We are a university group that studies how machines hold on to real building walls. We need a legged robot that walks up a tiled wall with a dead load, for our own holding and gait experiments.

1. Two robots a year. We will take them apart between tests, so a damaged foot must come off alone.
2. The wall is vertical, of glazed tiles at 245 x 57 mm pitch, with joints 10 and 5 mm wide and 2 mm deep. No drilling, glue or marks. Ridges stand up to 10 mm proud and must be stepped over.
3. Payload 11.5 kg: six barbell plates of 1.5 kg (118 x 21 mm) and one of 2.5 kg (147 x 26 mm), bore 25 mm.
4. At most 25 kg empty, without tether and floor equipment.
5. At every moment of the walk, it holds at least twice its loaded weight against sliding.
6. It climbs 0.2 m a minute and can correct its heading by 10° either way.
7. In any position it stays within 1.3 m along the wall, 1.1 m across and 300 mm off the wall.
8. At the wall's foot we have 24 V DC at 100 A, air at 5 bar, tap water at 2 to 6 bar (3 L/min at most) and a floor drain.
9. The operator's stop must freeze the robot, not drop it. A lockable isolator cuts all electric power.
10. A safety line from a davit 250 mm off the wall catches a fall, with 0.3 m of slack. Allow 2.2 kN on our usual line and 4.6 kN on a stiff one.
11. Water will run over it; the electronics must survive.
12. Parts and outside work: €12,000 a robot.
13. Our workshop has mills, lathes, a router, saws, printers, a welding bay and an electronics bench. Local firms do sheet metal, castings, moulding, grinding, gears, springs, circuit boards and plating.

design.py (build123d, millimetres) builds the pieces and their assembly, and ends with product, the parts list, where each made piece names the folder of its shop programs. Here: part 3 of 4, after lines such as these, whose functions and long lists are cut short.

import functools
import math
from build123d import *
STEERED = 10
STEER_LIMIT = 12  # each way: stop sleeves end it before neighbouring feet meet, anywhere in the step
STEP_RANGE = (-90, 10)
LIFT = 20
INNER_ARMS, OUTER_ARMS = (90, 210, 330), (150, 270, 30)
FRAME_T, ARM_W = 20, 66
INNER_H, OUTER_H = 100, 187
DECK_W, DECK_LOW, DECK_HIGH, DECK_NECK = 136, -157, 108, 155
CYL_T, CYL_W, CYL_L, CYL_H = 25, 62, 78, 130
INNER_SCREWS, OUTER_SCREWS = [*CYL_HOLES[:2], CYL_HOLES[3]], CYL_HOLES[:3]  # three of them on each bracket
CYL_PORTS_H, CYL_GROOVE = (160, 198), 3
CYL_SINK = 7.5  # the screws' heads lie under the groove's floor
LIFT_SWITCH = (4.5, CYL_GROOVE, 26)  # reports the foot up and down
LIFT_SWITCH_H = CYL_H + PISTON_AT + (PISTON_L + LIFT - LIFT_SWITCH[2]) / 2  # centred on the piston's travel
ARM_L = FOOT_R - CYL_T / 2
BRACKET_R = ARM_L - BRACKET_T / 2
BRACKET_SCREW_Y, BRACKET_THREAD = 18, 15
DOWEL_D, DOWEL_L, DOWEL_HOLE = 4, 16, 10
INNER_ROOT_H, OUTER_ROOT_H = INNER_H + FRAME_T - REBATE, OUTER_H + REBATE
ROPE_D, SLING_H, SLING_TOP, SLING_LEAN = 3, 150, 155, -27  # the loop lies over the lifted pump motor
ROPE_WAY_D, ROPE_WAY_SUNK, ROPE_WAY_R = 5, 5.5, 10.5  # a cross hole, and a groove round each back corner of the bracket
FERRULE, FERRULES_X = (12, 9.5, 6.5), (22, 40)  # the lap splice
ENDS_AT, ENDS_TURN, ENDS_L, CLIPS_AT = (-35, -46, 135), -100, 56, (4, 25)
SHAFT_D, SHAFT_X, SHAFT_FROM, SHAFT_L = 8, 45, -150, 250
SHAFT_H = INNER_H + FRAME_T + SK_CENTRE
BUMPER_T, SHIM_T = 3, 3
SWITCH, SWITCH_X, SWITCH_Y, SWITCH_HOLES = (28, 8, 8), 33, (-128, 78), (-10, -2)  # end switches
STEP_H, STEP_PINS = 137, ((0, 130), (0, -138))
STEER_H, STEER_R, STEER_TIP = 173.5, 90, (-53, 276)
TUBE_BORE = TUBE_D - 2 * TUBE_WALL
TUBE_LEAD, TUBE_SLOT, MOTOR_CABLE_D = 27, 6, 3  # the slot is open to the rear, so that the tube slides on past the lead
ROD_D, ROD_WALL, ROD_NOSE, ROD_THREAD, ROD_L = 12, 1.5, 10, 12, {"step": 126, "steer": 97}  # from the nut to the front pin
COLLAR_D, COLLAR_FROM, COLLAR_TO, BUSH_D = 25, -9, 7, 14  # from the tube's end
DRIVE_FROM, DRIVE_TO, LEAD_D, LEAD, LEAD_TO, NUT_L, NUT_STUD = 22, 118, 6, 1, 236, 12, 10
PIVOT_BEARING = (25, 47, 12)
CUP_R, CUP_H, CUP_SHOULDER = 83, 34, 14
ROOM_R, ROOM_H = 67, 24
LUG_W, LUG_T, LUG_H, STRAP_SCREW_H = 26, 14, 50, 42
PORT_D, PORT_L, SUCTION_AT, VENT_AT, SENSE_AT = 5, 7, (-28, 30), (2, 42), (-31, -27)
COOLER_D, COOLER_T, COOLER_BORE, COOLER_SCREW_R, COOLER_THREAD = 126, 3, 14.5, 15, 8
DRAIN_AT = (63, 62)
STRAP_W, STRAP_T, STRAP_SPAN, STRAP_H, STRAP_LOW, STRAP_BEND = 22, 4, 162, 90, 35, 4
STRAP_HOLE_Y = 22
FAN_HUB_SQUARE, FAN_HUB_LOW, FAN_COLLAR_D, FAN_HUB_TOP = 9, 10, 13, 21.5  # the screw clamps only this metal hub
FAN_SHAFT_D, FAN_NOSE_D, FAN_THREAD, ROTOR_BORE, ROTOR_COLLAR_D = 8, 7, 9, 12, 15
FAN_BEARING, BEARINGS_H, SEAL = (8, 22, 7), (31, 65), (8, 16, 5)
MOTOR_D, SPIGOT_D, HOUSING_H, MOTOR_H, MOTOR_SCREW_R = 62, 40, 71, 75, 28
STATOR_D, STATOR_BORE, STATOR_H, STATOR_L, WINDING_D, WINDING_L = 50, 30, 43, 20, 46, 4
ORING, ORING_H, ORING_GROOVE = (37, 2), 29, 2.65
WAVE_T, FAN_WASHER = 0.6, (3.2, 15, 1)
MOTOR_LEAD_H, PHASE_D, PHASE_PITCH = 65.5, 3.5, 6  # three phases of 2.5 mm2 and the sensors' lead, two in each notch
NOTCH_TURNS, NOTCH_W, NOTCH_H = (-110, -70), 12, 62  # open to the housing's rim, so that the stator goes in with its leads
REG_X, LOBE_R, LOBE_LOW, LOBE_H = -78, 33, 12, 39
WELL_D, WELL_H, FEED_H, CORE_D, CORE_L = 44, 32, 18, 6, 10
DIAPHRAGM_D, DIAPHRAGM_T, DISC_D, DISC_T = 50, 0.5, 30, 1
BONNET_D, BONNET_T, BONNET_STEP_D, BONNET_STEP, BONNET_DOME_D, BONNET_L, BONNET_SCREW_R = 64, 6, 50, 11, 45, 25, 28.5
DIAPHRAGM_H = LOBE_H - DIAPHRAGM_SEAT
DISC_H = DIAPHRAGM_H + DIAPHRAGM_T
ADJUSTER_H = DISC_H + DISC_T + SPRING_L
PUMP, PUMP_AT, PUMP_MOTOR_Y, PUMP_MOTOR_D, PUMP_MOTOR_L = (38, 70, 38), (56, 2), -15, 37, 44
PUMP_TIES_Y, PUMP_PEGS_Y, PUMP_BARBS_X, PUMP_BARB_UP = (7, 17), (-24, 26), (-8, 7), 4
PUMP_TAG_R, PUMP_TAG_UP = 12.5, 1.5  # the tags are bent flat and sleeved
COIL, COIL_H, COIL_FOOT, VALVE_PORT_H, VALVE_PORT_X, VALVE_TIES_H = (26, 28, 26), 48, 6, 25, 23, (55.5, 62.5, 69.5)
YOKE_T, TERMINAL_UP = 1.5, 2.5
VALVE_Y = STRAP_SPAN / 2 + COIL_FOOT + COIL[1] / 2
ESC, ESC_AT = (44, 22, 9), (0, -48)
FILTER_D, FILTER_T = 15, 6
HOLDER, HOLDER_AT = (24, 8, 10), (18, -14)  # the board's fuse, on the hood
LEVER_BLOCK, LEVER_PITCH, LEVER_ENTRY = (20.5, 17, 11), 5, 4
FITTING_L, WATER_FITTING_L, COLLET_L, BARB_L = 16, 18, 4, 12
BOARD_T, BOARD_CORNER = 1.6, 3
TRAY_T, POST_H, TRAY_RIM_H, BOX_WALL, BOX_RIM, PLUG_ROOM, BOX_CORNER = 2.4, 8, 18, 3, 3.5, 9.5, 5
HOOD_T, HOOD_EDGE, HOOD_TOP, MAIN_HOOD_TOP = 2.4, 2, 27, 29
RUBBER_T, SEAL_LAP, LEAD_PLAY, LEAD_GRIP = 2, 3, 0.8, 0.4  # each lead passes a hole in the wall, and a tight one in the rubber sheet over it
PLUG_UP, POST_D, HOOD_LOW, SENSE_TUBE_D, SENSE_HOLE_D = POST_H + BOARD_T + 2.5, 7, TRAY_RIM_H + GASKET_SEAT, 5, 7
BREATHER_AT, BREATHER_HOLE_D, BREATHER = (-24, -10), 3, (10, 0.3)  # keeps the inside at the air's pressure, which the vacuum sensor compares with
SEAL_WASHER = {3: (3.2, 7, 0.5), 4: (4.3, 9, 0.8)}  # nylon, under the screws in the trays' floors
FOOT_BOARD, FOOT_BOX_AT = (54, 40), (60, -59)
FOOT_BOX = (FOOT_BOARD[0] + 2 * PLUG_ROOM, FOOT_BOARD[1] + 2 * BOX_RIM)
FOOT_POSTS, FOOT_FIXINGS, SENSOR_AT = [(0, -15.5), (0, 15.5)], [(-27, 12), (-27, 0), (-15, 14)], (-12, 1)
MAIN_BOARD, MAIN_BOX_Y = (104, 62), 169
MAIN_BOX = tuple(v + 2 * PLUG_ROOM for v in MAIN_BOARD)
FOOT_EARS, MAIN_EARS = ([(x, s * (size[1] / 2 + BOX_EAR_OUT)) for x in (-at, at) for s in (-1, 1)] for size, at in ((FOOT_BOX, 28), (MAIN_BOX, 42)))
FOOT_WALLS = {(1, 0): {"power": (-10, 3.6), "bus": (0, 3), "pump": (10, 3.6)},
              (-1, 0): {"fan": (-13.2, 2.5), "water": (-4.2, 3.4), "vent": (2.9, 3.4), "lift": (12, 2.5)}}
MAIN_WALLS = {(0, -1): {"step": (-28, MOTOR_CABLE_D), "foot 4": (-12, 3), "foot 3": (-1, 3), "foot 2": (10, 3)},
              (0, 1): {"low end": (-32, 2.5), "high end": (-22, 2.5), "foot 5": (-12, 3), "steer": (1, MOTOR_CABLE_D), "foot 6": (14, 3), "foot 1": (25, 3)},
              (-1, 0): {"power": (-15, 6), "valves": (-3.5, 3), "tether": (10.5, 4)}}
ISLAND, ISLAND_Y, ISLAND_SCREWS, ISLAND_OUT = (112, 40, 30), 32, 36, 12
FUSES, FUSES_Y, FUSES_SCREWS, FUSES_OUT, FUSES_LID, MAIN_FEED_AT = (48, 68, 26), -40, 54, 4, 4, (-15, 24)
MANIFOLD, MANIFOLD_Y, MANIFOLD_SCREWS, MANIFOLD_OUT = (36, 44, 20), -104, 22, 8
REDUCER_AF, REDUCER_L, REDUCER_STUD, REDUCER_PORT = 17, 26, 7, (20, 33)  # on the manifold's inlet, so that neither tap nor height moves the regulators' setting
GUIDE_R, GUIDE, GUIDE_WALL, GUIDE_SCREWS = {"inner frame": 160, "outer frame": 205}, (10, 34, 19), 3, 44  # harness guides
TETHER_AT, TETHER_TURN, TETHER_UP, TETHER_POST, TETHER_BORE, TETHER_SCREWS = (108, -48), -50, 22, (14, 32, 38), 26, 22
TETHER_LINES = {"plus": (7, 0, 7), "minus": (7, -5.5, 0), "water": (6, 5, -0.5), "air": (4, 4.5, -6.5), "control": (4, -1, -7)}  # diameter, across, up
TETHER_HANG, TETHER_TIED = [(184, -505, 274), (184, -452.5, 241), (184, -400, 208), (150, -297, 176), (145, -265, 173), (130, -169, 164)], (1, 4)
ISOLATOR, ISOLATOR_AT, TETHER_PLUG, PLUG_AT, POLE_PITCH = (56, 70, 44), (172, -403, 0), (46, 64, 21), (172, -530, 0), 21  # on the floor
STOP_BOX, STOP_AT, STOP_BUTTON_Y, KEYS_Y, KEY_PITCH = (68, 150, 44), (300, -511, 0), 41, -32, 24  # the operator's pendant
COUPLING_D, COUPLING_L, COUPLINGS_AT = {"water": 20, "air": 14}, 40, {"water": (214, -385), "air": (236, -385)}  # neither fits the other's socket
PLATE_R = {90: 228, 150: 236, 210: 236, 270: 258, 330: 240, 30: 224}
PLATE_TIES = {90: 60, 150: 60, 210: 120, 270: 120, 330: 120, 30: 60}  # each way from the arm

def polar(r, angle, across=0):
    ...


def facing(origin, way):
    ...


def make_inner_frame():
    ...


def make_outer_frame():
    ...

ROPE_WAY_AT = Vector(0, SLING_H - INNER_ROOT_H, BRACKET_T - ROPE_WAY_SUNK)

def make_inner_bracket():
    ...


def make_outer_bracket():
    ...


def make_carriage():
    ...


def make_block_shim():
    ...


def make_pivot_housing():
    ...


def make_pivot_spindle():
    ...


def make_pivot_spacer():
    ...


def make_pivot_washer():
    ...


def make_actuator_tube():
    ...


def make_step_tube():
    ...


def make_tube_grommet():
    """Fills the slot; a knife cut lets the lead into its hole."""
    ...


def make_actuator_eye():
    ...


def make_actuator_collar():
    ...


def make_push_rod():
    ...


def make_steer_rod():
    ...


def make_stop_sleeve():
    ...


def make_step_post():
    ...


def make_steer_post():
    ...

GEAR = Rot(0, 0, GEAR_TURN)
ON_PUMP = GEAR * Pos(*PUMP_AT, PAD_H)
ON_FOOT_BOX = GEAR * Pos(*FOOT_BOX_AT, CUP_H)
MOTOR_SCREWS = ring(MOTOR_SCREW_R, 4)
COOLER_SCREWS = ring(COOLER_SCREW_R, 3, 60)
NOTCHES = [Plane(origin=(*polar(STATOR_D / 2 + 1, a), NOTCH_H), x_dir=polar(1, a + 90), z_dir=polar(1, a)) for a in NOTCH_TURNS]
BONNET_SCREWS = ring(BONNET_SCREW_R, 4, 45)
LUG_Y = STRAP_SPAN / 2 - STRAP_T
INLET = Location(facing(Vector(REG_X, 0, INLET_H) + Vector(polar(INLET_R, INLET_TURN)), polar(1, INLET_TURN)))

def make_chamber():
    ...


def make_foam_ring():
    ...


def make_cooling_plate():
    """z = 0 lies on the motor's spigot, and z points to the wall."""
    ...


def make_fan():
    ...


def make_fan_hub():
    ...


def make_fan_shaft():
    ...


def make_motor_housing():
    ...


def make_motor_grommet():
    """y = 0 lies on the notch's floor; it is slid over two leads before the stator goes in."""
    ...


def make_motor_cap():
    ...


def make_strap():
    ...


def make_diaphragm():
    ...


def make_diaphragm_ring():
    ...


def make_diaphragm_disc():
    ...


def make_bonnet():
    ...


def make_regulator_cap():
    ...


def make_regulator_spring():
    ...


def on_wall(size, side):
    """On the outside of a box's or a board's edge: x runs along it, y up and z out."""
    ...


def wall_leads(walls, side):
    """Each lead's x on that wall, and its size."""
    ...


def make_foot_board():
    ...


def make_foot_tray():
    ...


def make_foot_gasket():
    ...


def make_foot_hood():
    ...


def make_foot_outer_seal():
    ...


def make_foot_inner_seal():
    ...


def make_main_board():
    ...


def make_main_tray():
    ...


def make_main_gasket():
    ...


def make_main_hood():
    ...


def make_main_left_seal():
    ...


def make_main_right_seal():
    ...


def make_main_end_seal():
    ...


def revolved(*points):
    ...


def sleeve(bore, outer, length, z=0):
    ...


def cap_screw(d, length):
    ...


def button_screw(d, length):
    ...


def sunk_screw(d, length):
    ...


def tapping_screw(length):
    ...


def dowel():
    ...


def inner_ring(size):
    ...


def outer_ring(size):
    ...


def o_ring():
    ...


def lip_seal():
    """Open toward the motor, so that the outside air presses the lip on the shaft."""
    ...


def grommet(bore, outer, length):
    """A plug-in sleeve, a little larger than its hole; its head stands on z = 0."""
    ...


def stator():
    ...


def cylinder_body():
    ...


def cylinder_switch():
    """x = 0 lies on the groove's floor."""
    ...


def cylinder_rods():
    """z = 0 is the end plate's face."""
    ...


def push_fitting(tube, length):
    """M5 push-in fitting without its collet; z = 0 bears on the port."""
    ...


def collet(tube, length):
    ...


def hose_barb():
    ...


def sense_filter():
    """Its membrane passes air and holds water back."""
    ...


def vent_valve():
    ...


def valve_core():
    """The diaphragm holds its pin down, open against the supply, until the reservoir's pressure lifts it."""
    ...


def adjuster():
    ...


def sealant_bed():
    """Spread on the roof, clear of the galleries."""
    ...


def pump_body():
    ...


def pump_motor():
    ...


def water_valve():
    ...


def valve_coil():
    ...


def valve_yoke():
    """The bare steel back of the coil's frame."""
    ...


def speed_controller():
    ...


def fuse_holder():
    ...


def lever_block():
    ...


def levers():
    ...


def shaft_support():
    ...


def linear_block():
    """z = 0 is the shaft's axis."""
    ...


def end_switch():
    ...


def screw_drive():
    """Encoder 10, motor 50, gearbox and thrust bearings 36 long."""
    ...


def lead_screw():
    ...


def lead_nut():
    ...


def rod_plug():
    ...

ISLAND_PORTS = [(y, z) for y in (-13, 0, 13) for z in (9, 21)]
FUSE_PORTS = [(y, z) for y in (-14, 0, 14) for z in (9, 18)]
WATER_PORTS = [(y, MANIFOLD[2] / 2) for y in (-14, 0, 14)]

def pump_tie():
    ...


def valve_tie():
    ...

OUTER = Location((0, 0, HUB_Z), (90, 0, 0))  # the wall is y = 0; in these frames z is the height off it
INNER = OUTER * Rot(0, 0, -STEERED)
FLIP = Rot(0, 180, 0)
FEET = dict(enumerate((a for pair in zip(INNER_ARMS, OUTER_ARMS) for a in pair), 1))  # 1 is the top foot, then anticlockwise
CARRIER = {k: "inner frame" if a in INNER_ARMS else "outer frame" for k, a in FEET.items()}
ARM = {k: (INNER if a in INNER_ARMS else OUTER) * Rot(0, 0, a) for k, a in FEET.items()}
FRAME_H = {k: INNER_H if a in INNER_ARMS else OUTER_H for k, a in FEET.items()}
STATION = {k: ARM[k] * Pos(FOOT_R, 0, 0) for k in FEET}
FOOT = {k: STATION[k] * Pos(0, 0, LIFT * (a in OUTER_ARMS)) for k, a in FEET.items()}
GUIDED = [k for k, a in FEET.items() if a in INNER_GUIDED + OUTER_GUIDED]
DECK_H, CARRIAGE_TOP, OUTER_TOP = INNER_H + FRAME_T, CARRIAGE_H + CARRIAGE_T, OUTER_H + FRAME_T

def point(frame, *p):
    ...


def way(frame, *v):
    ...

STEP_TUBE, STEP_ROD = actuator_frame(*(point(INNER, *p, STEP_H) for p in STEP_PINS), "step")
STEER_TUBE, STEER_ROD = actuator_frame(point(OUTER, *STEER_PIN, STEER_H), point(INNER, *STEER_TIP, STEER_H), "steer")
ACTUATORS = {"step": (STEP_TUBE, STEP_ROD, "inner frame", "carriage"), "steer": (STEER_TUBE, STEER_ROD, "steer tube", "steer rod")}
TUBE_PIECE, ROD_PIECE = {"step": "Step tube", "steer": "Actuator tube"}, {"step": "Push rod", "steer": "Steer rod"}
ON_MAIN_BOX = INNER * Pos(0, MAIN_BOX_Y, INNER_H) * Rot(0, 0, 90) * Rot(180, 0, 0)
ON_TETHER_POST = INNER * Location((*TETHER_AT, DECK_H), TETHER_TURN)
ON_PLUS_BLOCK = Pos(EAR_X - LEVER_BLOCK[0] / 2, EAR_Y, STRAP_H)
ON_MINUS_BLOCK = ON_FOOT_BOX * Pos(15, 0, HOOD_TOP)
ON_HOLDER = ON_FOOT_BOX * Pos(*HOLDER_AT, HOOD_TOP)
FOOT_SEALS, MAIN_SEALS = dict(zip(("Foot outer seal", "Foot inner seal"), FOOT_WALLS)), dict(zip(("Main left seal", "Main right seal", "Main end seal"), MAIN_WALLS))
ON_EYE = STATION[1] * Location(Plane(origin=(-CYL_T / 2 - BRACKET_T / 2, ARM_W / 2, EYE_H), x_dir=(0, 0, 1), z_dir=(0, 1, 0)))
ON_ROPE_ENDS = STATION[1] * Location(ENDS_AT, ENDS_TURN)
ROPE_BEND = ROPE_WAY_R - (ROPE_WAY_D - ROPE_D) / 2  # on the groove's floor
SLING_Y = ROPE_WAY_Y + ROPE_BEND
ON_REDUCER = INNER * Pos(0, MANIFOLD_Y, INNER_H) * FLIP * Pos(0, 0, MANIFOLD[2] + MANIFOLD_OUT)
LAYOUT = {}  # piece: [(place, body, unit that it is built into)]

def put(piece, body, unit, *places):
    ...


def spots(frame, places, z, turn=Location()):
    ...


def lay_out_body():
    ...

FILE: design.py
def lay_out_arm(k):
    arm, station, body, unit, under = ARM[k], STATION[k], CARRIER[k], f"arm {k}", FRAME_H[k]
    inner = FEET[k] in INNER_ARMS
    up, root, holes = (1, INNER_ROOT_H, INNER_SCREWS) if inner else (-1, OUTER_ROOT_H, OUTER_SCREWS)
    put("Inner bracket" if inner else "Outer bracket", body, unit, arm * Location(Plane(origin=(ARM_L, 0, root), x_dir=(0, -up, 0), z_dir=(-1, 0, 0))))
    put("Bracket dowel", body, unit, arm * Pos(BRACKET_R, 0, root - DOWEL_L / 2 - up * 0.5))
    put("Bracket screw", body, unit, *spots(arm, [(BRACKET_R, s * BRACKET_SCREW_Y) for s in (-1, 1)], *((under, FLIP) if inner else (OUTER_TOP,))))
    put("Lift cylinder", body, unit, station * Pos(0, 0, CYL_H))
    put("Cylinder switch", body, unit, station * Pos(CYL_T / 2 - CYL_GROOVE, 0, LIFT_SWITCH_H))
    put("Cylinder screw", body, unit, *(station * Location(facing((CYL_T / 2 - CYL_SINK, y, h), (1, 0, 0))) for y, h in holes))
    for h in CYL_PORTS_H:
        for piece in ("Air fitting", "Air collet"):
            put(piece, body, f"{unit} port {h}", station * Location(facing((0, -CYL_W / 2, h), (0, -1, 0))))
    if k in GUIDED:
        put("Harness guide", body, unit, arm * Pos(GUIDE_R[body], 0, under) * FLIP)
        put("Guide screw", body, unit, *spots(arm, [(GUIDE_R[body], s * GUIDE_SCREWS / 2) for s in (-1, 1)], under - GUIDE_WALL, FLIP))
    plate = arm * Pos(PLATE_R[FEET[k]], 0, under + FRAME_T)
    put("Small barbell plate", body, unit, plate)
    put("Plate tie", body, unit, *(plate * Rot(0, 0, s * PLATE_TIES[FEET[k]]) for s in (-1, 1)))

def lay_out_foot(k):
    foot, fan, f = f"foot {k}", f"fan {k}", FOOT[k]
    for piece in ("Chamber", "Foam ring", "Motor housing", "Motor cap", "Strap"):
        put(piece, foot, foot, f)
    put("Lift rods", foot, foot, f * Pos(0, 0, STRAP_H))
    put("Strap screw", foot, foot, *spots(f, [(0, s * STRAP_HOLE_Y) for s in (-1, 1)], STRAP_H - STRAP_T, FLIP))
    for side, s in (("left", 1), ("right", -1)):
        lug = f * Location(facing((0, s * LUG_Y, STRAP_SCREW_H), (0, s, 0)))
        put("Lug insert", foot, f"{foot} {side}", lug)
        put("Lug screw", foot, f"{foot} {side}", lug * Pos(0, 0, STRAP_T))
    put("Motor insert", foot, foot, *spots(f, MOTOR_SCREWS, CUP_H))
    put("Motor screw", foot, foot, *spots(f, MOTOR_SCREWS, MOTOR_H))
    put("Housing O-ring", foot, foot, f * Pos(0, 0, ORING_H))
    put("Lip seal", foot, foot, f * Pos(0, 0, ROOM_H))
    put("Sealant bed", foot, foot, f * Pos(0, 0, ROOM_H))
    put("Cooling plate", foot, foot, f * Pos(0, 0, ROOM_H) * Rot(180, 0, 0))
    put("Cooling screw", foot, foot, *spots(f, COOLER_SCREWS, ROOM_H - COOLER_T, FLIP))
    put("Fan stator", foot, foot, f * Pos(0, 0, STATOR_H))
    put("Wave spring", foot, foot, f * Pos(0, 0, BEARINGS_H[1] + FAN_BEARING[2]))
    put("Motor grommet", foot, foot, *(f * Location(notch) for notch in NOTCHES))
    for level, h in zip(("low", "high"), BEARINGS_H):
        put("Fan outer ring", foot, f"{foot} {level}", f * Pos(0, 0, h))
        put("Fan inner ring", fan, f"{foot} {level}", f * Pos(0, 0, h))
    put("Fan shaft", fan, foot, f)
    put("Fan rotor", fan, foot, f * Pos(0, 0, STATOR_H - 1))
    put("Fan", fan, foot, f)
    put("Fan hub", fan, foot, f)
    put("Fan washer", fan, foot, f * Pos(0, 0, FAN_HUB_LOW) * FLIP)
    put("Fan screw", fan, foot, f * Pos(0, 0, FAN_HUB_LOW - FAN_WASHER[2]) * FLIP)
    put("Hose barb", foot, foot, f * Pos(*SUCTION_AT, CUP_H), f * GEAR * Pos(*DRAIN_AT, CUP_H))
    put("Sense filter", foot, foot, f * Pos(*SENSE_AT, CUP_H))
    put("Vent valve", foot, foot, f * Pos(*VENT_AT, CUP_H))
    regulator = f * Pos(REG_X, 0, 0)
    put("Valve core", foot, foot, regulator * Pos(0, 0, WELL_H))
    put("Diaphragm", foot, foot, regulator * Pos(0, 0, DIAPHRAGM_H))
    for piece in ("Diaphragm disc", "Diaphragm ring"):
        put(piece, foot, foot, regulator * Pos(0, 0, DISC_H))
    put("Regulator bonnet", foot, foot, regulator * Pos(0, 0, LOBE_H))
    put("Bonnet screw", foot, foot, *spots(regulator, BONNET_SCREWS, LOBE_H + BONNET_T))
    put("Regulator spring", foot, foot, regulator * Pos(0, 0, DISC_H + DISC_T))
    put("Regulator adjuster", foot, foot, regulator * Pos(0, 0, ADJUSTER_H))
    put("Regulator cap", foot, foot, regulator * Pos(0, 0, LOBE_H + BONNET_L))
    for piece in ("Inlet insert", "Water fitting", "Water collet"):
        put(piece, foot, foot, f * INLET)
    put("Vacuum pump", foot, foot, f * ON_PUMP)
    put("Pump motor", foot, foot, f * ON_PUMP * Pos(0, PUMP_MOTOR_Y, PUMP[2]))
    put("Pump tie", foot, foot, *(f * ON_PUMP * Pos(0, y, 0) for y in PUMP_TIES_Y))
    put("Water valve", foot, foot, f * Pos(0, VALVE_Y, 0))
    put("Valve collet", foot, foot, *(f * Location(facing((s * VALVE_PORT_X, VALVE_Y, VALVE_PORT_H), (s, 0, 0))) for s in (-1, 1)))
    for piece in ("Valve coil", "Valve yoke"):
        put(piece, foot, foot, f * Pos(0, VALVE_Y, COIL_H))
    put("Coil nut", foot, foot, f * Pos(0, VALVE_Y, COIL_H + COIL[2]))
    put("Valve tie", foot, foot, *(f * Location(Plane(origin=(0, 0, h), x_dir=(0, 1, 0), z_dir=(1, 0, 0))) for h in VALVE_TIES_H))
    put("Speed controller", foot, foot, f * Pos(*ESC_AT, CUP_H))
    put("Foot tray", foot, foot, f * ON_FOOT_BOX)
    put("Tray washer", foot, foot, *spots(f * ON_FOOT_BOX, FOOT_FIXINGS, TRAY_T))
    put("Tray screw", foot, foot, *spots(f * ON_FOOT_BOX, FOOT_FIXINGS, TRAY_T + SEAL_WASHER[3][2]))
    put("Foot board", foot, foot, f * ON_FOOT_BOX * Pos(0, 0, POST_H))
    put("Board screw", foot, foot, *spots(f * ON_FOOT_BOX, FOOT_POSTS, POST_H + BOARD_T))
    put("Foot hood", foot, foot, f * ON_FOOT_BOX)
    put("Breather", foot, foot, f * ON_FOOT_BOX * Pos(*BREATHER_AT, HOOD_TOP))
    put("Foot gasket", foot, foot, f * ON_FOOT_BOX * Pos(0, 0, TRAY_RIM_H))
    for piece, side in FOOT_SEALS.items():
        put(piece, foot, foot, f * ON_FOOT_BOX * Location(on_wall(FOOT_BOX, side)))
    put("Sense grommet", foot, foot, f * ON_FOOT_BOX * Pos(*SENSOR_AT, HOOD_TOP))
    put("Board fuse", foot, foot, f * ON_HOLDER)
    put("Hood screw", foot, foot, *spots(f * ON_FOOT_BOX, FOOT_EARS, HOOD_TOP))
    for pole, place in (("plus", ON_PLUS_BLOCK), ("minus", ON_MINUS_BLOCK)):
        for piece in ("Lever connector", "Connector levers"):
            put(piece, foot, f"{foot} {pole}", f * place)


lay_out_body()
for number in FEET:
    lay_out_arm(number)
    lay_out_foot(number)


def copies(piece, shape):
    return [place * shape for place, _, _ in LAYOUT[piece]]


def named(unit, *pieces):
    """The names of these pieces' copies in that unit."""
    return [f"{piece}-{i}" for piece in pieces for i, (_, _, home) in enumerate(LAYOUT[piece], 1) if home == unit]


def bodies():
    out = {}
    for piece, places in LAYOUT.items():
        for i, (_, body, _) in enumerate(places, 1):
            out.setdefault(body, []).append(f"{piece}-{i}")
    return out


# ---------------------------------------------------------------- Wires and tubes
RED, BLACK, GREY, CLEAR_TUBE, HOSE = "red plastic", "black plastic", "light grey plastic", "clear", "white plastic"


def line(d, finish, *stretches):
    """A line through stretches (body, corners), each with its corners rounded; between two stretches it hangs free. A point on a straight ends a bend there."""
    through = []
    for body, points in stretches:
        legs = [b - a for a, b in zip(points, points[1:])]
        need = [0, *(max(math.tan(math.radians(a.get_angle(b)) / 2), 1e-6) for a, b in zip(legs, legs[1:])), 0]
        radius = [0, *(min(legs[i].length / (need[i] + need[i + 1]), legs[i + 1].length / (need[i + 1] + need[i + 2]), 60) for i in range(len(legs) - 1)), 0]
        for i, leg in enumerate(legs):
            ahead = leg.normalized()
            start, end = points[i] + ahead * (radius[i] * need[i]), points[i + 1] - ahead * (radius[i + 1] * need[i + 1])
            marks = [start, end] if (end - start).length > 3 else [points[0] if i == 0 else points[-1] if i == len(legs) - 1 else (start + end) / 2]
            through += [[body, p, ahead] for p in marks if not through or (p - through[-1][1]).length > 2]
    return {"d": d, "finish": finish, "through": through}


def path(frame, *places):
    return [point(frame, *p) for p in places]


def from_plug(box, size, walls, name, out, aside=0):
    """From a plug at the board's edge, straight through its seal, and on by out."""
    side, clear = next(side for side in walls if name in walls[side]), PLUG_ROOM + RUBBER_T
    return path(box * Location(on_wall(size, side)), *((wall_leads(walls, side)[name][0] + aside, PLUG_UP, z) for z in (0, clear, clear + out)))


def main_plug(name, out, aside=0):
    return from_plug(ON_MAIN_BOX, MAIN_BOARD, MAIN_WALLS, name, out, aside)


def foot_lines(k):
    """The lines that stay on foot k, the lead of its cylinder's switch, and the last stretch of those that come to it from the body."""
    f, body = FOOT[k], f"foot {k}"
    gear, box, pump = f * GEAR, f * ON_FOOT_BOX, f * ON_PUMP
    plug = lambda name, out, aside=0: from_plug(box, FOOT_BOARD, FOOT_WALLS, name, out, aside)[::-1]
    entry = lambda block, pole, out: path(f * block, *((LEVER_BLOCK[0] / 2 + o, pole * LEVER_PITCH, LEVER_ENTRY) for o in (0, out)))
    fuse = lambda end, out: path(f * ON_HOLDER, *((end * (HOLDER[0] / 2 + o), 0, HOLDER[2] / 2) for o in (0, out)))
    barb = lambda frame, at, h, raised=0: path(frame, (*at, h), (*at, CUP_H + raised + BARB_L))
    spout = lambda x, out: path(pump, *((x, PUMP[1] / 2 + o, PUMP[2] + PUMP_BARB_UP) for o in (0, out)))
    tag_h, past_rim = PUMP[2] + PUMP_MOTOR_L + PUMP_TAG_UP, PUMP_MOTOR_D / 2 + 4
    tag = lambda s: path(pump, *((0, PUMP_MOTOR_Y + s * r, h) for r, h in ((PUMP_TAG_R + 2.5, tag_h), (past_rim, tag_h), (past_rim, tag_h - 16))))
    esc_top, esc_end = CUP_H + ESC[2], ESC_AT[0] + ESC[0] / 2
    phases, terminal_h = [(a, s * PHASE_PITCH / 2) for a in NOTCH_TURNS for s in (-1, 1)], COIL_H + TERMINAL_UP
    motor_lead = lambda a, aside: path(f, *((*polar(r, a, aside), MOTOR_LEAD_H) for r in (WINDING_D / 2, MOTOR_D / 2 + 2, 44)), (*polar(44, a, aside), esc_top))
    own = [(1.6, RED, tag(1) + path(gear, (82, 6, 90), (104, -30, 72)) + plug("pump", 10, 1)),
           (1.6, BLACK, tag(-1) + path(gear, (76, -40, 90), (104, -44, 80)) + plug("pump", 8, -1)),
           (6, HOSE, spout(PUMP_BARBS_X[0], 21) + path(f, (SUCTION_AT[0], 68, 74)) + barb(f, SUCTION_AT, 72)),
           (6, HOSE, spout(PUMP_BARBS_X[1], DRAIN_AT[1] - PUMP_AT[1] - PUMP[1] / 2) + barb(gear, DRAIN_AT, 0)[1:]),
           (SENSE_TUBE_D, CLEAR_TUBE, barb(f, SENSE_AT, 78, FILTER_T)[::-1] + path(f, (0, -52, 79)) + path(box, *((*SENSOR_AT, z) for z in (46, HOOD_TOP + 2, 19)))),
           *((PHASE_D, colour, motor_lead(*at)) for at, colour in zip(phases, (BLACK, BLACK, BLACK, GREY))),
           (2.5, GREY, path(f, (esc_end, -55, CUP_H + ESC[2] / 2), (esc_end + 7, -55, CUP_H + ESC[2] / 2)) + plug("fan", 6)),
           (3.5, RED, entry(ON_PLUS_BLOCK, 0, 26) + path(f, (62, -52, 68), (12, -55, 68), (12, -55, esc_top))),
           (3.5, BLACK, entry(ON_MINUS_BLOCK, 0, 20) + path(gear, (103, -78, 88)) + path(f, (2, -56, 72), (2, -56, esc_top))),
           (3.5, RED, entry(ON_PLUS_BLOCK, 1, 16) + fuse(-1, 20)[::-1]),
           (1.6, RED, fuse(1, 16) + plug("power", 9, -1)),
           (1.6, BLACK, entry(ON_MINUS_BLOCK, 1, 24) + plug("power", 12, 1)),
           *((1.4, RED, path(f, (-COIL[0] / 2 - 3, VALVE_Y + s, terminal_h), (-42, VALVE_Y + s, terminal_h), (-46, 36, 68 + s), (-44, -20, 68 + s), (-30, -60, 58 + s), (16, -61 - s, 58)) + plug("water", 8, s)) for s in (-1, 1)),
           *((1.4, colour, path(f, *((VENT_AT[0] + s, VENT_AT[1], z) for z in (CUP_H + 24, 68 + s)), (-41, 24, 64 + s), (-41, -22, 62 + s), (-24, -50, 60 + s), (20, -50 - s, 60)) + plug("vent", 6, s))
             for s, colour in ((-1, RED), (1, BLACK))),
           (6, CLEAR_TUBE, path(f, (-VALVE_PORT_X, VALVE_Y, VALVE_PORT_H)) + path(f * INLET, (0, 0, 61), (0, 0, WATER_FITTING_L)))]
    face, lead_h = CYL_T / 2 - CYL_GROOVE + LIFT_SWITCH[0], LIFT_SWITCH_H + 3  # the lead drops through the sling's loop
    switch = line(2.5, BLACK, (CARRIER[k], path(STATION[k], (face, 0, lead_h), (22, 0, lead_h), (22, 0, 138), (22, 20, 138))),
                  (body, path(f, (27, 20, 94), (27, -27, 94), (27, -27, 76)) + plug("lift", 9)))
    arriving = {"plus": entry(ON_PLUS_BLOCK, -1, 58) + path(f, (96, -72, 108), (10, -58, 102), (-22, -54, 102)),
                "minus": entry(ON_MINUS_BLOCK, -1, 30) + path(gear, (109, -88, 96)) + path(f, (10, -64, 100), (-22, -60, 100)),
                "bus": plug("bus", 18)[::-1] + path(gear, (113, -90, 64)) + path(f, (30, -70, 98), (-22, -66, 98)),
                "water": path(f, (VALVE_PORT_X, VALVE_Y, VALVE_PORT_H), (88, VALVE_Y, VALVE_PORT_H), (112, 14, 50), (92, -52, 118), (10, -73, 104), (-22, -73, 104))}
    return [*(line(d, finish, (body, points)) for d, finish, points in own), switch], {kind: (body, points[::-1]) for kind, points in arriving.items()}


# Each line to a foot: diameter, colour, and its place in the bundle (across the arm, below it)
BUNDLE = {"air down": (4, CLEAR_TUBE, -9, 5), "air up": (4, CLEAR_TUBE, -4, 5), "plus": (3.5, RED, -9, 10), "minus": (3.5, BLACK, -4, 10), "bus": (3, GREY, 1, 10), "water": (6, CLEAR_TUBE, 8, 7)}
OUTLET = {1: (1, 2), 2: (-1, 2), 3: (-1, 1), 4: (-1, 0), 5: (1, 0), 6: (1, 1)}  # side and row, on the fuse block and the manifold
AIR_OUTLET = {1: (1, 2), 3: (1, 1), 5: (1, 0), 2: (-1, 2), 6: (-1, 1), 4: (-1, 0)}  # the right valve lifts the inner tripod, the left valve the outer one


def feed(k, kind, last):
    """One line from its outlet under the inner frame to foot k or its cylinder."""
    d, finish, across, below = BUNDLE[kind]
    air, second, h = kind.startswith("air"), kind in ("air up", "minus"), INNER_H - below - 4
    side, (outlet, row) = OUTLET[k][0], (AIR_OUTLET if air else OUTLET)[k]
    if kind == "bus":
        trunk, from_y = main_plug(f"foot {k}", 18), MAIN_BOX_Y
    else:
        x, y, (shift, z) = ((ISLAND[0] / 2 + ISLAND_OUT, ISLAND_Y, ISLAND_PORTS[2 * row + second]) if air else (MANIFOLD[0] / 2 + MANIFOLD_OUT, MANIFOLD_Y, WATER_PORTS[row]) if kind == "water"
                            else (FUSES[0] / 2 + FUSES_OUT, FUSES_Y, FUSE_PORTS[2 * row + second]))
        out = 6 * d if outlet == side else 18 - 5 * second
        trunk, from_y = path(INNER, *((outlet * (x + o), y + shift, INNER_H - z) for o in (0, out))), y
        if outlet != side:  # the air for feet 3 and 6 crosses between the island and the wall
            trunk += path(INNER, *((s * (x + out), y - 10 * outlet, 50 + 5 * second) for s in (outlet, side * (0.8 if k == 6 else 1))))
    lane = lambda y: path(INNER, (side * (92 + across / 2), y, h))
    guide = GUIDE_R[CARRIER[k]]
    under = lambda *radii: path(ARM[k], *((r, across, FRAME_H[k] - below) for r in radii))
    beside = lambda r, z=FRAME_H[k] - below: path(ARM[k], (r, across - (62 if k == 1 else 52), z))
    port_h = CYL_PORTS_H[kind == "air down"]
    into_port = path(STATION[k], (0, -CYL_W / 2 - FITTING_L - 28, port_h), (0, -CYL_W / 2 - FITTING_L, port_h))
    if k == 1:
        trunk += (lane(ISLAND_Y) if from_y < 0 else []) + ([] if kind == "bus" else beside(170)) + (beside(320) + into_port if air else beside(235))
        stretches = [("inner frame", trunk)]
    elif k in (3, 5):
        trunk += (lane(ISLAND_Y) if kind == "bus" else []) + under(guide - 45, guide + 30) + (beside(250) + beside(318) + into_port if air else beside(235))
        stretches = [("inner frame", trunk)]
    elif k == 4:  # the service loop bows to the left and away from the wall, below the deck
        clear = ([(-92 - across / 2, ISLAND_Y - 40, h)] if kind == "bus" or air else []) + [(across / 2 - 54, DECK_LOW - 28, h - 2)]
        trunk += path(INNER, *clear, (across - 150, -240, 145 + below), (across - 160, -275, 160 + below))
        belly = path(STATION[k], (0, -150, port_h), (0, -CYL_W / 2 - FITTING_L, port_h)) if air else path(STATION[k], (-45 - across, -150, 160 + below), (-50 - across, -110, 120 + below))
        stretches = [("inner frame", trunk), ("outer frame", belly)]
    else:  # the service loop dips toward the wall, beside the deck's upper corner
        start = [(side * (56 + across), 40, 46), (side * 96, 44, 50)] if kind == "bus" else [] if air else [(side * (74 + across / 2), from_y + 44, h - 16)]
        dip = [(side * 90, 84, 52), (side * 100, 96, 104)] if kind == "water" else [(side * (88 + across / 2), 104 + across, 56 + below), (side * (118 + across / 2), 120 + across, 68 + below)]
        trunk += path(INNER, *start, *dip)
        stretches = [("inner frame", trunk), ("outer frame", under(guide - 14, guide + 30) + (beside(305) + into_port if air else beside(280, OUTER_H - below - 12)))]
    return line(d, finish, *stretches, *([] if air else [last[kind]]))


def pole(at, size, end, s):
    """Where a power core enters the isolator or the plug."""
    return Vector(at) + Vector(s * POLE_PITCH, end * size[1], TETHER_PLUG[2]) / 2


def tether(kind):
    d, across, up = TETHER_LINES[kind]
    h, low = DECK_H + TETHER_UP + up, 42
    rise = lambda x, y, z: path(INNER, (x, y, low), (x, y, INNER_H - z))
    end = {"plus": rise(0, FUSES_Y + 10, FUSES[2] + FUSES_OUT), "minus": rise(0, FUSES_Y - 10, FUSES[2] + FUSES_OUT), "water": path(ON_REDUCER, *((-x, 0, REDUCER_PORT[1]) for x in (70, REDUCER_PORT[0]))),
           "air": rise(0, ISLAND_Y, ISLAND[2] + ISLAND_OUT - COLLET_L), "control": path(INNER, (50, 76, 70)) + main_plug("tether", 24)[::-1]}[kind]
    entry = {"plus": pole(ISOLATOR_AT, ISOLATOR, 1, 1), "minus": pole(ISOLATOR_AT, ISOLATOR, 1, -1), "control": Vector(STOP_AT) + Vector(0, *STOP_BOX[1:]) / 2,
             **{name: Vector(*p, COUPLING_D[name] / 2) for name, p in COUPLINGS_AT.items()}}[kind]
    start = [entry, entry + Vector(0, 30, 0)]
    hang = path(OUTER, *((x + 0.8 * across, y + up / 4, z + up) for x, y, z in TETHER_HANG))
    return line(d, {"plus": RED, "minus": BLACK, "control": GREY}.get(kind, CLEAR_TUBE),
                ("inner frame", start + hang + path(ON_TETHER_POST, (26, across, TETHER_UP + up), (-24, across, TETHER_UP + up)) + path(INNER, (98 + across, 34, h), (98 + across, 34, 70 if kind == "control" else low)) + end))


def sling():
    """Stainless wire rope 7 x 19: 5 kN straight, 3.9 kN a leg round the bracket. The safety line takes its loop from a davit 250 off the wall;
    with 0.3 m of slack a fall gives 2.2 kN, or 4.6 kN on a stiff line without the energy absorber that comes with the robot."""
    back, bend, lane = -CYL_T / 2 - ROPE_WAY_AT.Z + (ROPE_WAY_D - ROPE_D) / 2, ROPE_BEND, -SLING_Y - ROPE_D
    first, last = FERRULES_X[0] - FERRULE[0] / 2, FERRULES_X[1] + FERRULE[0] / 2
    end = lambda s: path(ON_ROPE_ENDS, *((x, s * ROPE_D / 2, 0) for x in (ENDS_L, *reversed(CLIPS_AT), 0, -bend)))
    corner = [(back + bend, -SLING_Y), (back, -SLING_Y), (back, bend - SLING_Y)]
    loop = [(last + 4, -SLING_Y), (last, -SLING_Y), *corner, *((x, -y) for x, y in reversed(corner)), (CYL_T, SLING_Y - ROPE_D),
            (SLING_TOP, SLING_LEAN + bend), (SLING_TOP, SLING_LEAN - bend), (last + 2 * bend, lane), (last, lane), (first, lane), (first - 4, lane)]
    spare = [(0, lane - bend, SLING_H - 6), (last + 2 * bend, lane - 2 * bend, SLING_H - 6), (last + 2 * bend, -SLING_Y, SLING_H - 6)]  # turned back under the loop
    return line(ROPE_D, "stainless steel", ("inner frame", end(1) + path(STATION[1], *spare, *((*p, SLING_H) for p in loop), (0, lane - ROPE_D, SLING_H - 3)) + end(-1)[::-1]))


def cables():
    out, inner, edge = [tether(kind) for kind in TETHER_LINES], "inner frame", DECK_W / 2 + 10
    drive = lambda tube, out: path(tube, (0, TUBE_BORE / 2 - 0.1, TUBE_LEAD), (0, out, TUBE_LEAD))
    out.append(line(MOTOR_CABLE_D, BLACK, (inner, drive(STEP_TUBE, edge) + path(INNER, (-edge, STEP_PINS[0][1] - TUBE_LEAD, 92)) + main_plug("step", 26)[::-1])))
    out.append(line(MOTOR_CABLE_D, BLACK, ("steer tube", drive(STEER_TUBE, 20)), (inner, path(INNER, (150, 75, 150), (200, 75, 130), (125, 205, 110)) + main_plug("steer", 40)[::-1])))
    for name, y in zip(("low end", "high end"), SWITCH_Y):
        h = DECK_H + SWITCH[2] / 2
        out.append(line(2.5, BLACK, (inner, path(INNER, (SWITCH_X + SWITCH[0] / 2, y, h), (edge, y, h), (edge, y, 92), *[(edge + 6, 100, 92)] * (y < 0)) + main_plug(name, 18)[::-1])))
    out.append(line(3, BLACK, (inner, main_plug("valves", MAIN_BOX_Y - MAIN_BOX[0] / 2 - RUBBER_T - ISLAND_Y - ISLAND[1] / 2))))
    for s, colour in ((1, RED), (-1, BLACK)):
        x, y = MAIN_FEED_AT[0] - 1.9 * s, FUSES_Y + MAIN_FEED_AT[1]
        out.append(line(2.2, colour, (inner, path(INNER, (x, y, INNER_H - FUSES[2] - FUSES_OUT), (x, y, 44), (x, 70, 44)) + main_plug("power", 24, 1.9 * s)[::-1])))
        out.append(line(TETHER_LINES["plus"][0], colour, (inner, [pole(PLUG_AT, TETHER_PLUG, 1, s), pole(ISOLATOR_AT, ISOLATOR, -1, s)])))
    for k in FEET:
        own, last = foot_lines(k)
        out += [feed(k, kind, last) for kind in BUNDLE] + own
    return [*out, sling()]


# ---------------------------------------------------------------- Joins, joints and the order of assembly
OUT = way(OUTER, 0, 0, 1)


def joins():
    out = []

    def join(how, unit, piece, host, host_unit=None):
        out.extend([copy, named(host_unit or unit, host)[0], how] for copy in named(unit, piece))

    for k in FEET:
        foot, arm = f"foot {k}", f"arm {k}"
        for piece, host, how in (("Motor insert", "Chamber", "press"), ("Inlet insert", "Chamber", "press"), ("Foam ring", "Chamber", "glue"), ("Hose barb", "Chamber", "glue"), ("Vent valve", "Chamber", "glue"),
                                 ("Valve core", "Chamber", "glue"), ("Speed controller", "Chamber", "glue"), ("Lip seal", "Motor housing", "press"), ("Fan stator", "Motor housing", "glue"),
                                 ("Motor grommet", "Motor housing", "glue"), ("Fan rotor", "Fan shaft", "glue"), ("Diaphragm disc", "Diaphragm", "glue"), ("Pump tie", "Vacuum pump", "tie"),
                                 ("Pump tie", "Chamber", "tie"), ("Valve tie", "Valve coil", "tie"), ("Valve tie", "Strap", "tie"), ("Sense filter", "Chamber", "glue"), ("Sealant bed", "Chamber", "glue"),
                                 ("Cooling plate", "Sealant bed", "glue"), ("Fan", "Fan hub", "glue"), ("Sense grommet", "Foot hood", "press"), ("Board fuse", "Foot hood", "glue"), ("Breather", "Foot hood", "glue"),
                                 *((piece, "Foot tray", "glue") for piece in ("Foot gasket", *FOOT_SEALS))):
            join(how, foot, piece, host)
        for side in ("left", "right"):
            join("press", f"{foot} {side}", "Lug insert", "Chamber", foot)
        for level in ("low", "high"):
            join("press", f"{foot} {level}", "Fan inner ring", "Fan shaft", foot)
        join("glue", f"{foot} low", "Fan outer ring", "Motor housing", foot)
        join("glue", f"{foot} plus", "Lever connector", "Strap", foot)
        join("glue", f"{foot} minus", "Lever connector", "Foot hood", foot)
        join("press", arm, "Bracket dowel", "Inner bracket" if FEET[k] in INNER_ARMS else "Outer bracket")
        join("clamp", arm, "Cylinder switch", "Lift cylinder")
        join("tie", arm, "Plate tie", "Small barbell plate")
        join("tie", arm, "Plate tie", *(("Inner frame", "deck") if FEET[k] in INNER_ARMS else ("Outer frame", "top")))
    for unit in ACTUATORS:
        for piece, host, how in (("Actuator collar", TUBE_PIECE[unit], "glue"), ("Rod bush", "Actuator collar", "press"), ("Rod plug", ROD_PIECE[unit], "glue"), ("Tube grommet", TUBE_PIECE[unit], "glue")):
            join(how, unit, piece, host)
    join("glue", "steer in", "Stop sleeve", "Screw drive", "steer")
    join("glue", "steer out", "Stop sleeve", "Actuator tube", "steer")
    join("glue", "deck", "Breather", "Main hood")
    for piece in ("Main gasket", *MAIN_SEALS):
        join("glue", "deck", piece, "Main tray")
    for unit in ("left rail", "right rail"):
        join("clamp", unit, "Shaft support", "Guide shaft")
        join("press", unit, "End bumper", "Guide shaft")
    for unit in ("pivot low", "pivot high"):
        join("press", unit, "Pivot outer ring", "Pivot housing", "pivot")
    join("press", "deck", "Post insert", "Tether post")
    join("press", "deck", "Tether grip", "Tether post")
    join("linked", "deck", "Snap hook", "Safety eye")
    join("tie", "top", "Middle tie", "Large barbell plate")
    return out


def steer_rod_range():
    pin_to_pin = lambda steer: math.dist(polar(STEER_R, OUTER_ARMS[2] + steer), STEER_TIP)
    return [pin_to_pin(s * STEER_LIMIT) - pin_to_pin(STEERED) for s in (1, -1)]


def joints():
    out = [{"name": "step", "type": "slide", "on": "inner frame", "moves": "carriage", "at": point(INNER, 0, 0, SHAFT_H), "axis": way(INNER, 0, 1, 0), "range": STEP_RANGE},
           {"name": "steer", "type": "hinge", "on": "carriage", "moves": "outer frame", "at": point(OUTER, 0, 0, STEER_H), "axis": OUT, "range": [-STEER_LIMIT - STEERED, STEER_LIMIT - STEERED]},
           {"name": "steer tube", "type": "hinge", "on": "outer frame", "moves": "steer tube", "at": STEER_TUBE.position, "axis": OUT},
           {"name": "steer rod", "type": "slide", "on": "steer tube", "moves": "steer rod", "at": STEER_ROD.position, "axis": way(STEER_TUBE, 0, 0, 1), "range": steer_rod_range()}]
    out += [{"name": f"{unit} screw", "type": "hinge", "on": body, "moves": f"{unit} screw", "at": point(tube, 0, 0, DRIVE_TO), "axis": way(tube, 0, 0, 1)} for unit, (tube, _, body, _) in ACTUATORS.items()]
    for k, angle in FEET.items():
        out.append({"name": f"lift {k}", "type": "slide", "on": CARRIER[k], "moves": f"foot {k}", "at": point(STATION[k], 0, 0, CYL_H), "axis": OUT, "range": [0, LIFT] if angle in INNER_ARMS else [-LIFT, 0]})
        out.append({"name": f"fan {k}", "type": "hinge", "on": f"foot {k}", "moves": f"fan {k}", "at": point(FOOT[k], 0, 0, STATOR_H), "axis": OUT})
    return out


def step(names, direction, travel=60):
    return {"put": names, "from": direction, "travel": travel}


def group(name, steps, direction, travel):
    return [{"group": name, "steps": steps}, step([f"@{name}"], direction, travel)]


def foot_steps(k):
    foot, f = f"foot {k}", FOOT[k]
    n = lambda *pieces, part="": named(f"{foot} {part}".strip(), *pieces)
    drop = lambda *pieces, part="", travel=100: step(n(*pieces, part=part), OUT, travel)
    lift = lambda *pieces, part="": step(n(*pieces, part=part), -OUT, 40)
    left, inlet, bearing = way(f, 0, 1, 0), way(f * INLET, 0, 0, 1), ("Fan outer ring", "Fan inner ring")
    rotor = [{"put": n("Fan shaft")}, drop("Fan rotor"), lift(*bearing, part="low"), drop(*bearing, part="high")]  # each bearing is pressed on by its inner ring
    motor = [{"put": n("Motor housing")}, step(n("Housing O-ring"), -OUT, 15), drop("Fan stator", "Motor grommet"),
             *group(f"rotor {k}", rotor, OUT, 70), drop("Wave spring"), drop("Motor cap"), lift("Lip seal")]
    return [{"put": n("Chamber")}, drop("Motor insert"), step(n("Lug insert", part="left"), left, 20), step(n("Lug insert", part="right"), -left, 20), step(n("Inlet insert"), inlet, 20),
            step(n("Water fitting", "Water collet"), inlet, 20), drop("Hose barb", "Sense filter", "Vent valve", "Valve core"), *group(f"motor {k}", motor, OUT, 60), drop("Motor screw"),
            {"put": n("Sealant bed"), "in_place": "poured"}, lift("Cooling plate"), lift("Cooling screw"), *group(f"fan {k}", [{"put": n("Fan")}, drop("Fan hub")], -OUT, 30), lift("Fan washer"), lift("Fan screw"), lift("Foam ring"),
            *(drop(piece) for piece in ("Diaphragm", "Diaphragm disc", "Diaphragm ring", "Regulator bonnet", "Bonnet screw", "Regulator spring")),
            *group(f"adjuster {k}", [{"put": n("Regulator cap")}, lift("Regulator adjuster")], OUT, 40),
            drop("Speed controller", "Foot tray"), *(step(n(piece), way(f * ON_FOOT_BOX, *side, 0), 6) for piece, side in FOOT_SEALS.items()),
            drop("Tray washer", "Foot gasket"), *(drop(piece) for piece in ("Tray screw", "Foot board", "Board screw", "Foot hood")), drop("Hood screw", "Sense grommet", "Board fuse", "Breather"),
            drop("Lever connector", "Connector levers", part="minus"), drop("Vacuum pump", "Pump motor"), {"put": n("Pump tie"), "in_place": "tied"}]


def arm_steps(k):
    """The bracket and the cylinder, with the strap on its rods."""
    arm, foot, radial, left = f"arm {k}", f"foot {k}", way(ARM[k], 1, 0, 0), way(ARM[k], 0, 1, 0)
    up, bracket_name = (OUT, "Inner bracket") if FEET[k] in INNER_ARMS else (-OUT, "Outer bracket")
    lift = [{"put": named(arm, "Lift cylinder") + named(foot, "Lift rods")},
            *(step(named(f"{arm} port {h}", "Air fitting", "Air collet"), -left, 20) for h in CYL_PORTS_H),
            step(named(foot, "Strap"), -OUT, 20), step(named(foot, "Strap screw"), -OUT, 70), step(named(f"{foot} plus", "Lever connector", "Connector levers"), OUT, 130)]
    guide = [step(named(arm, "Harness guide"), -OUT, 40), step(named(arm, "Guide screw"), -OUT, 40)] if k in GUIDED else []
    return [*guide, *group(f"bracket {k}", [{"put": named(arm, bracket_name)}, step(named(arm, "Bracket dowel"), -up, 20)], up, 60), step(named(arm, "Bracket screw"), -up, 60),
            *group(f"lift {k}", lift, radial, 80), step(named(arm, "Cylinder screw"), radial, 60), step(named(arm, "Cylinder switch"), OUT, 70)]


def hang_foot(k):
    foot, left = f"foot {k}", way(ARM[k], 0, 1, 0)
    return [*group(foot, foot_steps(k), -OUT, 130), step(named(f"{foot} left", "Lug screw"), left, 30), step(named(f"{foot} right", "Lug screw"), -left, 30),
            step(named(foot, "Water valve", "Valve collet", "Valve coil", "Valve yoke", "Coil nut"), left, 30), {"put": named(foot, "Valve tie"), "in_place": "tied"}]


def actuator_steps(unit):
    tube = ACTUATORS[unit][0]
    n, ahead = functools.partial(named, unit), way(tube, 0, 0, 1)
    stop = lambda end: [step(named(f"steer {end}", "Stop sleeve"), ahead, 130)] * (unit == "steer")
    return [{"put": n("Screw drive", "Lead screw")}, *stop("in"), step(n("Lead nut"), ahead, 130), step(n(ROD_PIECE[unit]), ahead, 130), step(n(TUBE_PIECE[unit]), ahead, 290),
            step(n("Actuator eye"), -ahead, 30), *(step([name], way(tube, *polar(1, 90 * i)), 20) for i, name in enumerate(n("Tube screw"))), step(n("Tube grommet"), way(tube, 0, 1, 0), 20),
            *stop("out"), step(n("Actuator collar"), ahead, 90), step(n("Rod bush"), ahead, 90), step(n("Rod plug"), ahead, 20)]

def rail_steps(unit):
    up = way(INNER, 0, 1, 0)
    return [{"put": named(unit, "Guide shaft")}, *(step([named(unit, piece)[i]], up * (2 * i - 1), 150) for piece in ("Linear block", "End bumper", "Shaft support") for i in (0, 1))]


def order():
    deck, top, pivot = (functools.partial(named, unit) for unit in ("deck", "top", "pivot"))
    bearing = lambda unit, up: step(named(unit, "Pivot outer ring", "Pivot inner ring"), up, 30)
    pivot_steps = [{"put": pivot("Pivot housing")}, bearing("pivot low", -OUT), step(pivot("Pivot spacer"), OUT), bearing("pivot high", OUT), step(pivot("Pivot spindle"), OUT),
                   step(pivot("Pivot washer"), -OUT), step(pivot("Pivot clamp screw"), -OUT)]
    post = [{"put": deck("Tether post")}, step(deck("Post insert"), -OUT, 20), step(deck("Tether grip"), way(ON_TETHER_POST, -1, 0, 0), 20)]
    upper = [{"put": top("Outer frame")}, step(named("steer rear", "Steer post"), -OUT), *group("steering actuator", actuator_steps("steer"), -OUT, 40), step(named("steer rear", "Steer post screw"), -OUT, 70),
             *(s for k in FEET if FEET[k] in OUTER_ARMS for s in arm_steps(k))]
    return [{"put": deck("Inner frame")}, step(deck("Valve island", "Island collet"), -OUT), step(deck("Fuse block", "Water manifold", "Main tray"), -OUT), step(deck("Main tray washer", "Main gasket"), -OUT),
            step(deck("Unit screw") + named("main box", "Guide screw"), -OUT), *(step(deck(piece), way(ON_MAIN_BOX, *side, 0), 10) for piece, side in MAIN_SEALS.items()),
            step(deck("Main board", "Pressure reducer"), -OUT), step(named("main box", "Board screw"), -OUT), step(deck("Main hood"), -OUT), step(named("main box", "Hood screw") + deck("Breather"), -OUT),
            step(deck("End switch"), OUT), step(deck("Switch screw"), OUT),
            *group("tether post", post, OUT, 40), step(deck("Post screw"), -OUT), *(s for unit in ("left rail", "right rail") for s in group(unit, rail_steps(unit), OUT, 60)), step(deck("Support screw"), OUT),
            step(named("step rear", "Step post"), OUT), *group("step actuator", actuator_steps("step"), OUT, 60), step(named("step rear", "Rear post screw"), OUT),
            step(deck("Block shim") + named("step front", "Step post"), OUT), step(deck("Carriage"), OUT), step(deck("Block screw"), OUT), step(named("step front", "Step rod screw"), -OUT, 80),
            *group("pivot", pivot_steps, OUT, 40), step(deck("Pivot screw") + named("steer front", "Steer post"), OUT),
            *(s for k in FEET if FEET[k] in INNER_ARMS for s in arm_steps(k)), step(deck("Safety eye", "Snap hook"), way(ON_EYE, 0, 0, 1), 20), {"put": deck("Rope ferrule"), "in_place": "threaded"}, step(deck("Rope clip"), OUT),
            *(step(named(f"arm {k}", "Small barbell plate"), way(ARM[k], 0, -1, 0), 140) for k in FEET if FEET[k] in INNER_ARMS),
            *group("outer frame", upper, OUT, 180), step(top("Spindle screw") + named("steer front", "Steer rod screw"), OUT), *(s for k in FEET for s in hang_foot(k)),
            step(top("Large barbell plate") + [name for k in FEET if FEET[k] in OUTER_ARMS for name in named(f"arm {k}", "Small barbell plate")], OUT),
            {"put": top("Middle tie") + deck("Tether tie") + [name for k in FEET for name in named(f"arm {k}", "Plate tie")], "in_place": "tied"},
            step(named("floor", "Tether plug", "Hose coupling", "Water coupling"), (0, 0, 1)), step(named("floor", "Main isolator", "Isolator knob"), (0, 0, 1)),
            step(named("floor", "Stop box", "Stop button", "Pendant keys"), (0, 0, 1))]


def made(folder, material, finish, **more):
    return {"folder": folder, "material": material, "finish": finish, **more}


def bought(name, material, finish, grams, **more):
    return {"bought": name, "material": material, "finish": finish, "grams": grams, **more}


def thread(male, d, start, end, pitch=None):
    return {"male": male, "d": d, "pitch": pitch or {3: 0.5, 4: 0.7, 5: 0.8, 6: 1}[d], "from": start, "to": end}


if __name__ == "__main__":
    assembly = Compound(children=[
        *copies("Inner frame", make_inner_frame()),  # Inner frame
        *copies("Outer frame", make_outer_frame()),  # Outer frame
        *copies("Inner bracket", make_inner_bracket()),  # Inner bracket
        *copies("Outer bracket", make_outer_bracket()),  # Outer bracket
        *copies("Bracket dowel", dowel()),  # Bracket dowel
        *copies("Bracket screw", button_screw(5, 30)),  # Bracket screw
        *copies("Lift cylinder", cylinder_body()),  # Lift cylinder
        *copies("Lift rods", cylinder_rods()),  # Lift rods
        *copies("Cylinder screw", cap_screw(4, 45)),  # Cylinder screw
        *copies("Cylinder switch", cylinder_switch()),  # Cylinder switch
        *copies("Air fitting", push_fitting(4, FITTING_L)),  # Air fitting
        *copies("Air collet", collet(4, FITTING_L)),  # Air collet
        *copies("Guide shaft", revolved((0, 0), (SHAFT_D / 2, 0, 0.6), (SHAFT_D / 2, SHAFT_L, 0.6), (0, SHAFT_L))),  # Guide shaft
        *copies("Shaft support", shaft_support()),  # Shaft support
        *copies("Support screw", cap_screw(5, 20)),  # Support screw
        *copies("End bumper", sleeve(SHAFT_D - 0.25, 14, BUMPER_T)),  # End bumper
        *copies("Linear block", linear_block()),  # Linear block
        *copies("Block shim", make_block_shim()),  # Block shim
        *copies("Block screw", sunk_screw(4, 16)),  # Block screw
        *copies("End switch", end_switch()),  # End switch
        *copies("Switch screw", cap_screw(3, 16)),  # Switch screw
        *copies("Carriage", make_carriage()),  # Carriage
        *copies("Pivot housing", make_pivot_housing()),  # Pivot housing
        *copies("Pivot screw", cap_screw(5, 12)),  # Pivot screw
        *copies("Pivot outer ring", outer_ring(PIVOT_BEARING)),  # Pivot outer ring
        *copies("Pivot inner ring", inner_ring(PIVOT_BEARING)),  # Pivot inner ring
        *copies("Pivot spacer", make_pivot_spacer()),  # Pivot spacer
        *copies("Pivot spindle", make_pivot_spindle()),  # Pivot spindle
        *copies("Pivot washer", make_pivot_washer()),  # Pivot washer
        *copies("Pivot clamp screw", sunk_screw(6, 16)),  # Pivot clamp screw
        *copies("Spindle screw", button_screw(5, 20)),  # Spindle screw
        *copies("Actuator tube", make_actuator_tube()),  # Actuator tube
        *copies("Step tube", make_step_tube()),  # Step tube
        *copies("Actuator eye", make_actuator_eye()),  # Actuator eye
        *copies("Actuator collar", make_actuator_collar()),  # Actuator collar
        *copies("Rod bush", sleeve(ROD_D + 0.1, BUSH_D + 0.05, COLLAR_TO)),  # Rod bush
        *copies("Tube screw", button_screw(3, 6)),  # Tube screw
        *copies("Tube grommet", make_tube_grommet()),  # Tube grommet
        *copies("Screw drive", screw_drive()),  # Screw drive
        *copies("Lead screw", lead_screw()),  # Lead screw
        *copies("Lead nut", lead_nut()),  # Lead nut
        *copies("Push rod", make_push_rod()),  # Push rod
        *copies("Steer rod", make_steer_rod()),  # Steer rod
        *copies("Rod plug", rod_plug()),  # Rod plug
        *copies("Stop sleeve", make_stop_sleeve()),  # Stop sleeve
        *copies("Step post", make_step_post()),  # Step post
        *copies("Steer post", make_steer_post()),  # Steer post
        *copies("Rear post screw", button_screw(5, 40)),  # Rear post screw
        *copies("Steer post screw", button_screw(5, 45)),  # Steer post screw
        *copies("Step rod screw", button_screw(5, 30)),  # Step rod screw
        *copies("Steer rod screw", button_screw(5, 25)),  # Steer rod screw
        *copies("Strap", make_strap()),  # Strap
        *copies("Strap screw", button_screw(5, 12)),  # Strap screw
        *copies("Lug insert", sleeve(5, 6, 8, -8)),  # Lug insert
        *copies("Lug screw", button_screw(5, 12)),  # Lug screw
        *copies("Chamber", make_chamber()),  # Chamber
        *copies("Foam ring", make_foam_ring()),  # Foam ring
        *copies("Motor housing", make_motor_housing()),  # Motor housing
        *copies("Motor cap", make_motor_cap()),  # Motor cap
        *copies("Motor insert", sleeve(3, 4, 6, -6)),  # Motor insert
        *copies("Motor screw", cap_screw(3, 45)),  # Motor screw
        *copies("Housing O-ring", o_ring()),  # Housing O-ring
        *copies("Lip seal", lip_seal()),  # Lip seal
        *copies("Fan stator", stator()),  # Fan stator
        *copies("Fan rotor", sleeve(ROTOR_BORE, STATOR_BORE - 1, STATOR_L + 2)),  # Fan rotor
        *copies("Fan outer ring", outer_ring(FAN_BEARING)),  # Fan outer ring
        *copies("Fan inner ring", inner_ring(FAN_BEARING)),  # Fan inner ring
        *copies("Wave spring", sleeve(17, FAN_BEARING[1] - 0.3, WAVE_T)),  # Wave spring
        *copies("Motor grommet", make_motor_grommet()),  # Motor grommet
        *copies("Sealant bed", sealant_bed()),  # Sealant bed
        *copies("Cooling plate", make_cooling_plate()),  # Cooling plate
        *copies("Cooling screw", sunk_screw(3, 10)),  # Cooling screw
        *copies("Fan shaft", make_fan_shaft()),  # Fan shaft
        *copies("Fan", make_fan()),  # Fan
        *copies("Fan hub", make_fan_hub()),  # Fan hub
        *copies("Fan washer", sleeve(*FAN_WASHER)),  # Fan washer
        *copies("Fan screw", button_screw(3, 8)),  # Fan screw
        *copies("Hose barb", hose_barb()),  # Hose barb
        *copies("Sense filter", sense_filter()),  # Sense filter
        *copies("Vent valve", vent_valve()),  # Vent valve
        *copies("Valve core", valve_core()),  # Valve core
        *copies("Diaphragm", make_diaphragm()),  # Diaphragm
        *copies("Diaphragm ring", make_diaphragm_ring()),  # Diaphragm ring
        *copies("Diaphragm disc", make_diaphragm_disc()),  # Diaphragm disc
        *copies("Regulator bonnet", make_bonnet()),  # Regulator bonnet
        *copies("Bonnet screw", tapping_screw(16)),  # Bonnet screw
        *copies("Regulator spring", make_regulator_spring()),  # Regulator spring
        *copies("Regulator cap", make_regulator_cap()),  # Regulator cap
        *copies("Regulator adjuster", adjuster()),  # Regulator adjuster
        *copies("Inlet insert", sleeve(5, 6, 8, -8)),  # Inlet insert
        *copies("Water fitting", push_fitting(6, WATER_FITTING_L)),  # Water fitting
        *copies("Water collet", collet(6, WATER_FITTING_L)),  # Water collet
        *copies("Vacuum pump", pump_body()),  # Vacuum pump
        *copies("Pump motor", pump_motor()),  # Pump motor
        *copies("Pump tie", pump_tie()),  # Pump tie
        *copies("Water valve", water_valve()),  # Water valve
        *copies("Valve collet", collet(6, COLLET_L)),  # Valve collet
        *copies("Valve coil", valve_coil()),  # Valve coil
        *copies("Valve yoke", valve_yoke()),  # Valve yoke
        *copies("Coil nut", revolved((0, 0), (5.5, 0), (5.5, 3, -1), (0, 3))),  # Coil nut
        *copies("Valve tie", valve_tie()),  # Valve tie
        *copies("Speed controller", speed_controller()),  # Speed controller
        *copies("Foot tray", make_foot_tray()),  # Foot tray
        *copies("Tray washer", sleeve(*SEAL_WASHER[3])),  # Tray washer
        *copies("Tray screw", tapping_screw(9.5)),  # Tray screw
        *copies("Foot board", make_foot_board()),  # Foot board
        *copies("Foot hood", make_foot_hood()),  # Foot hood
        *copies("Foot gasket", make_foot_gasket()),  # Foot gasket
        *copies("Foot outer seal", make_foot_outer_seal()),  # Foot outer seal
        *copies("Foot inner seal", make_foot_inner_seal()),  # Foot inner seal
        *copies("Sense grommet", grommet(SENSE_TUBE_D, SENSE_HOLE_D, 2.5)),  # Sense grommet
        *copies("Board fuse", fuse_holder()),  # Board fuse
        *copies("Board screw", tapping_screw(6.5)),  # Board screw
        *copies("Hood screw", tapping_screw(16)),  # Hood screw
        *copies("Breather", revolved((0, 0), (BREATHER[0] / 2, 0), (BREATHER[0] / 2, BREATHER[1]), (0, BREATHER[1]))),  # Breather
        *copies("Lever connector", lever_block()),  # Lever connector
        *copies("Connector levers", levers()),  # Connector levers
        *copies("Main tray", make_main_tray()),  # Main tray
        *copies("Main tray washer", sleeve(*SEAL_WASHER[4])),  # Main tray washer
        *copies("Main board", make_main_board()),  # Main board
        *copies("Main hood", make_main_hood()),  # Main hood
        *copies("Main gasket", make_main_gasket()),  # Main gasket
        *copies("Main left seal", make_main_left_seal()),  # Main left seal
        *copies("Main right seal", make_main_right_seal()),  # Main right seal
        *copies("Main end seal", make_main_end_seal()),  # Main end seal
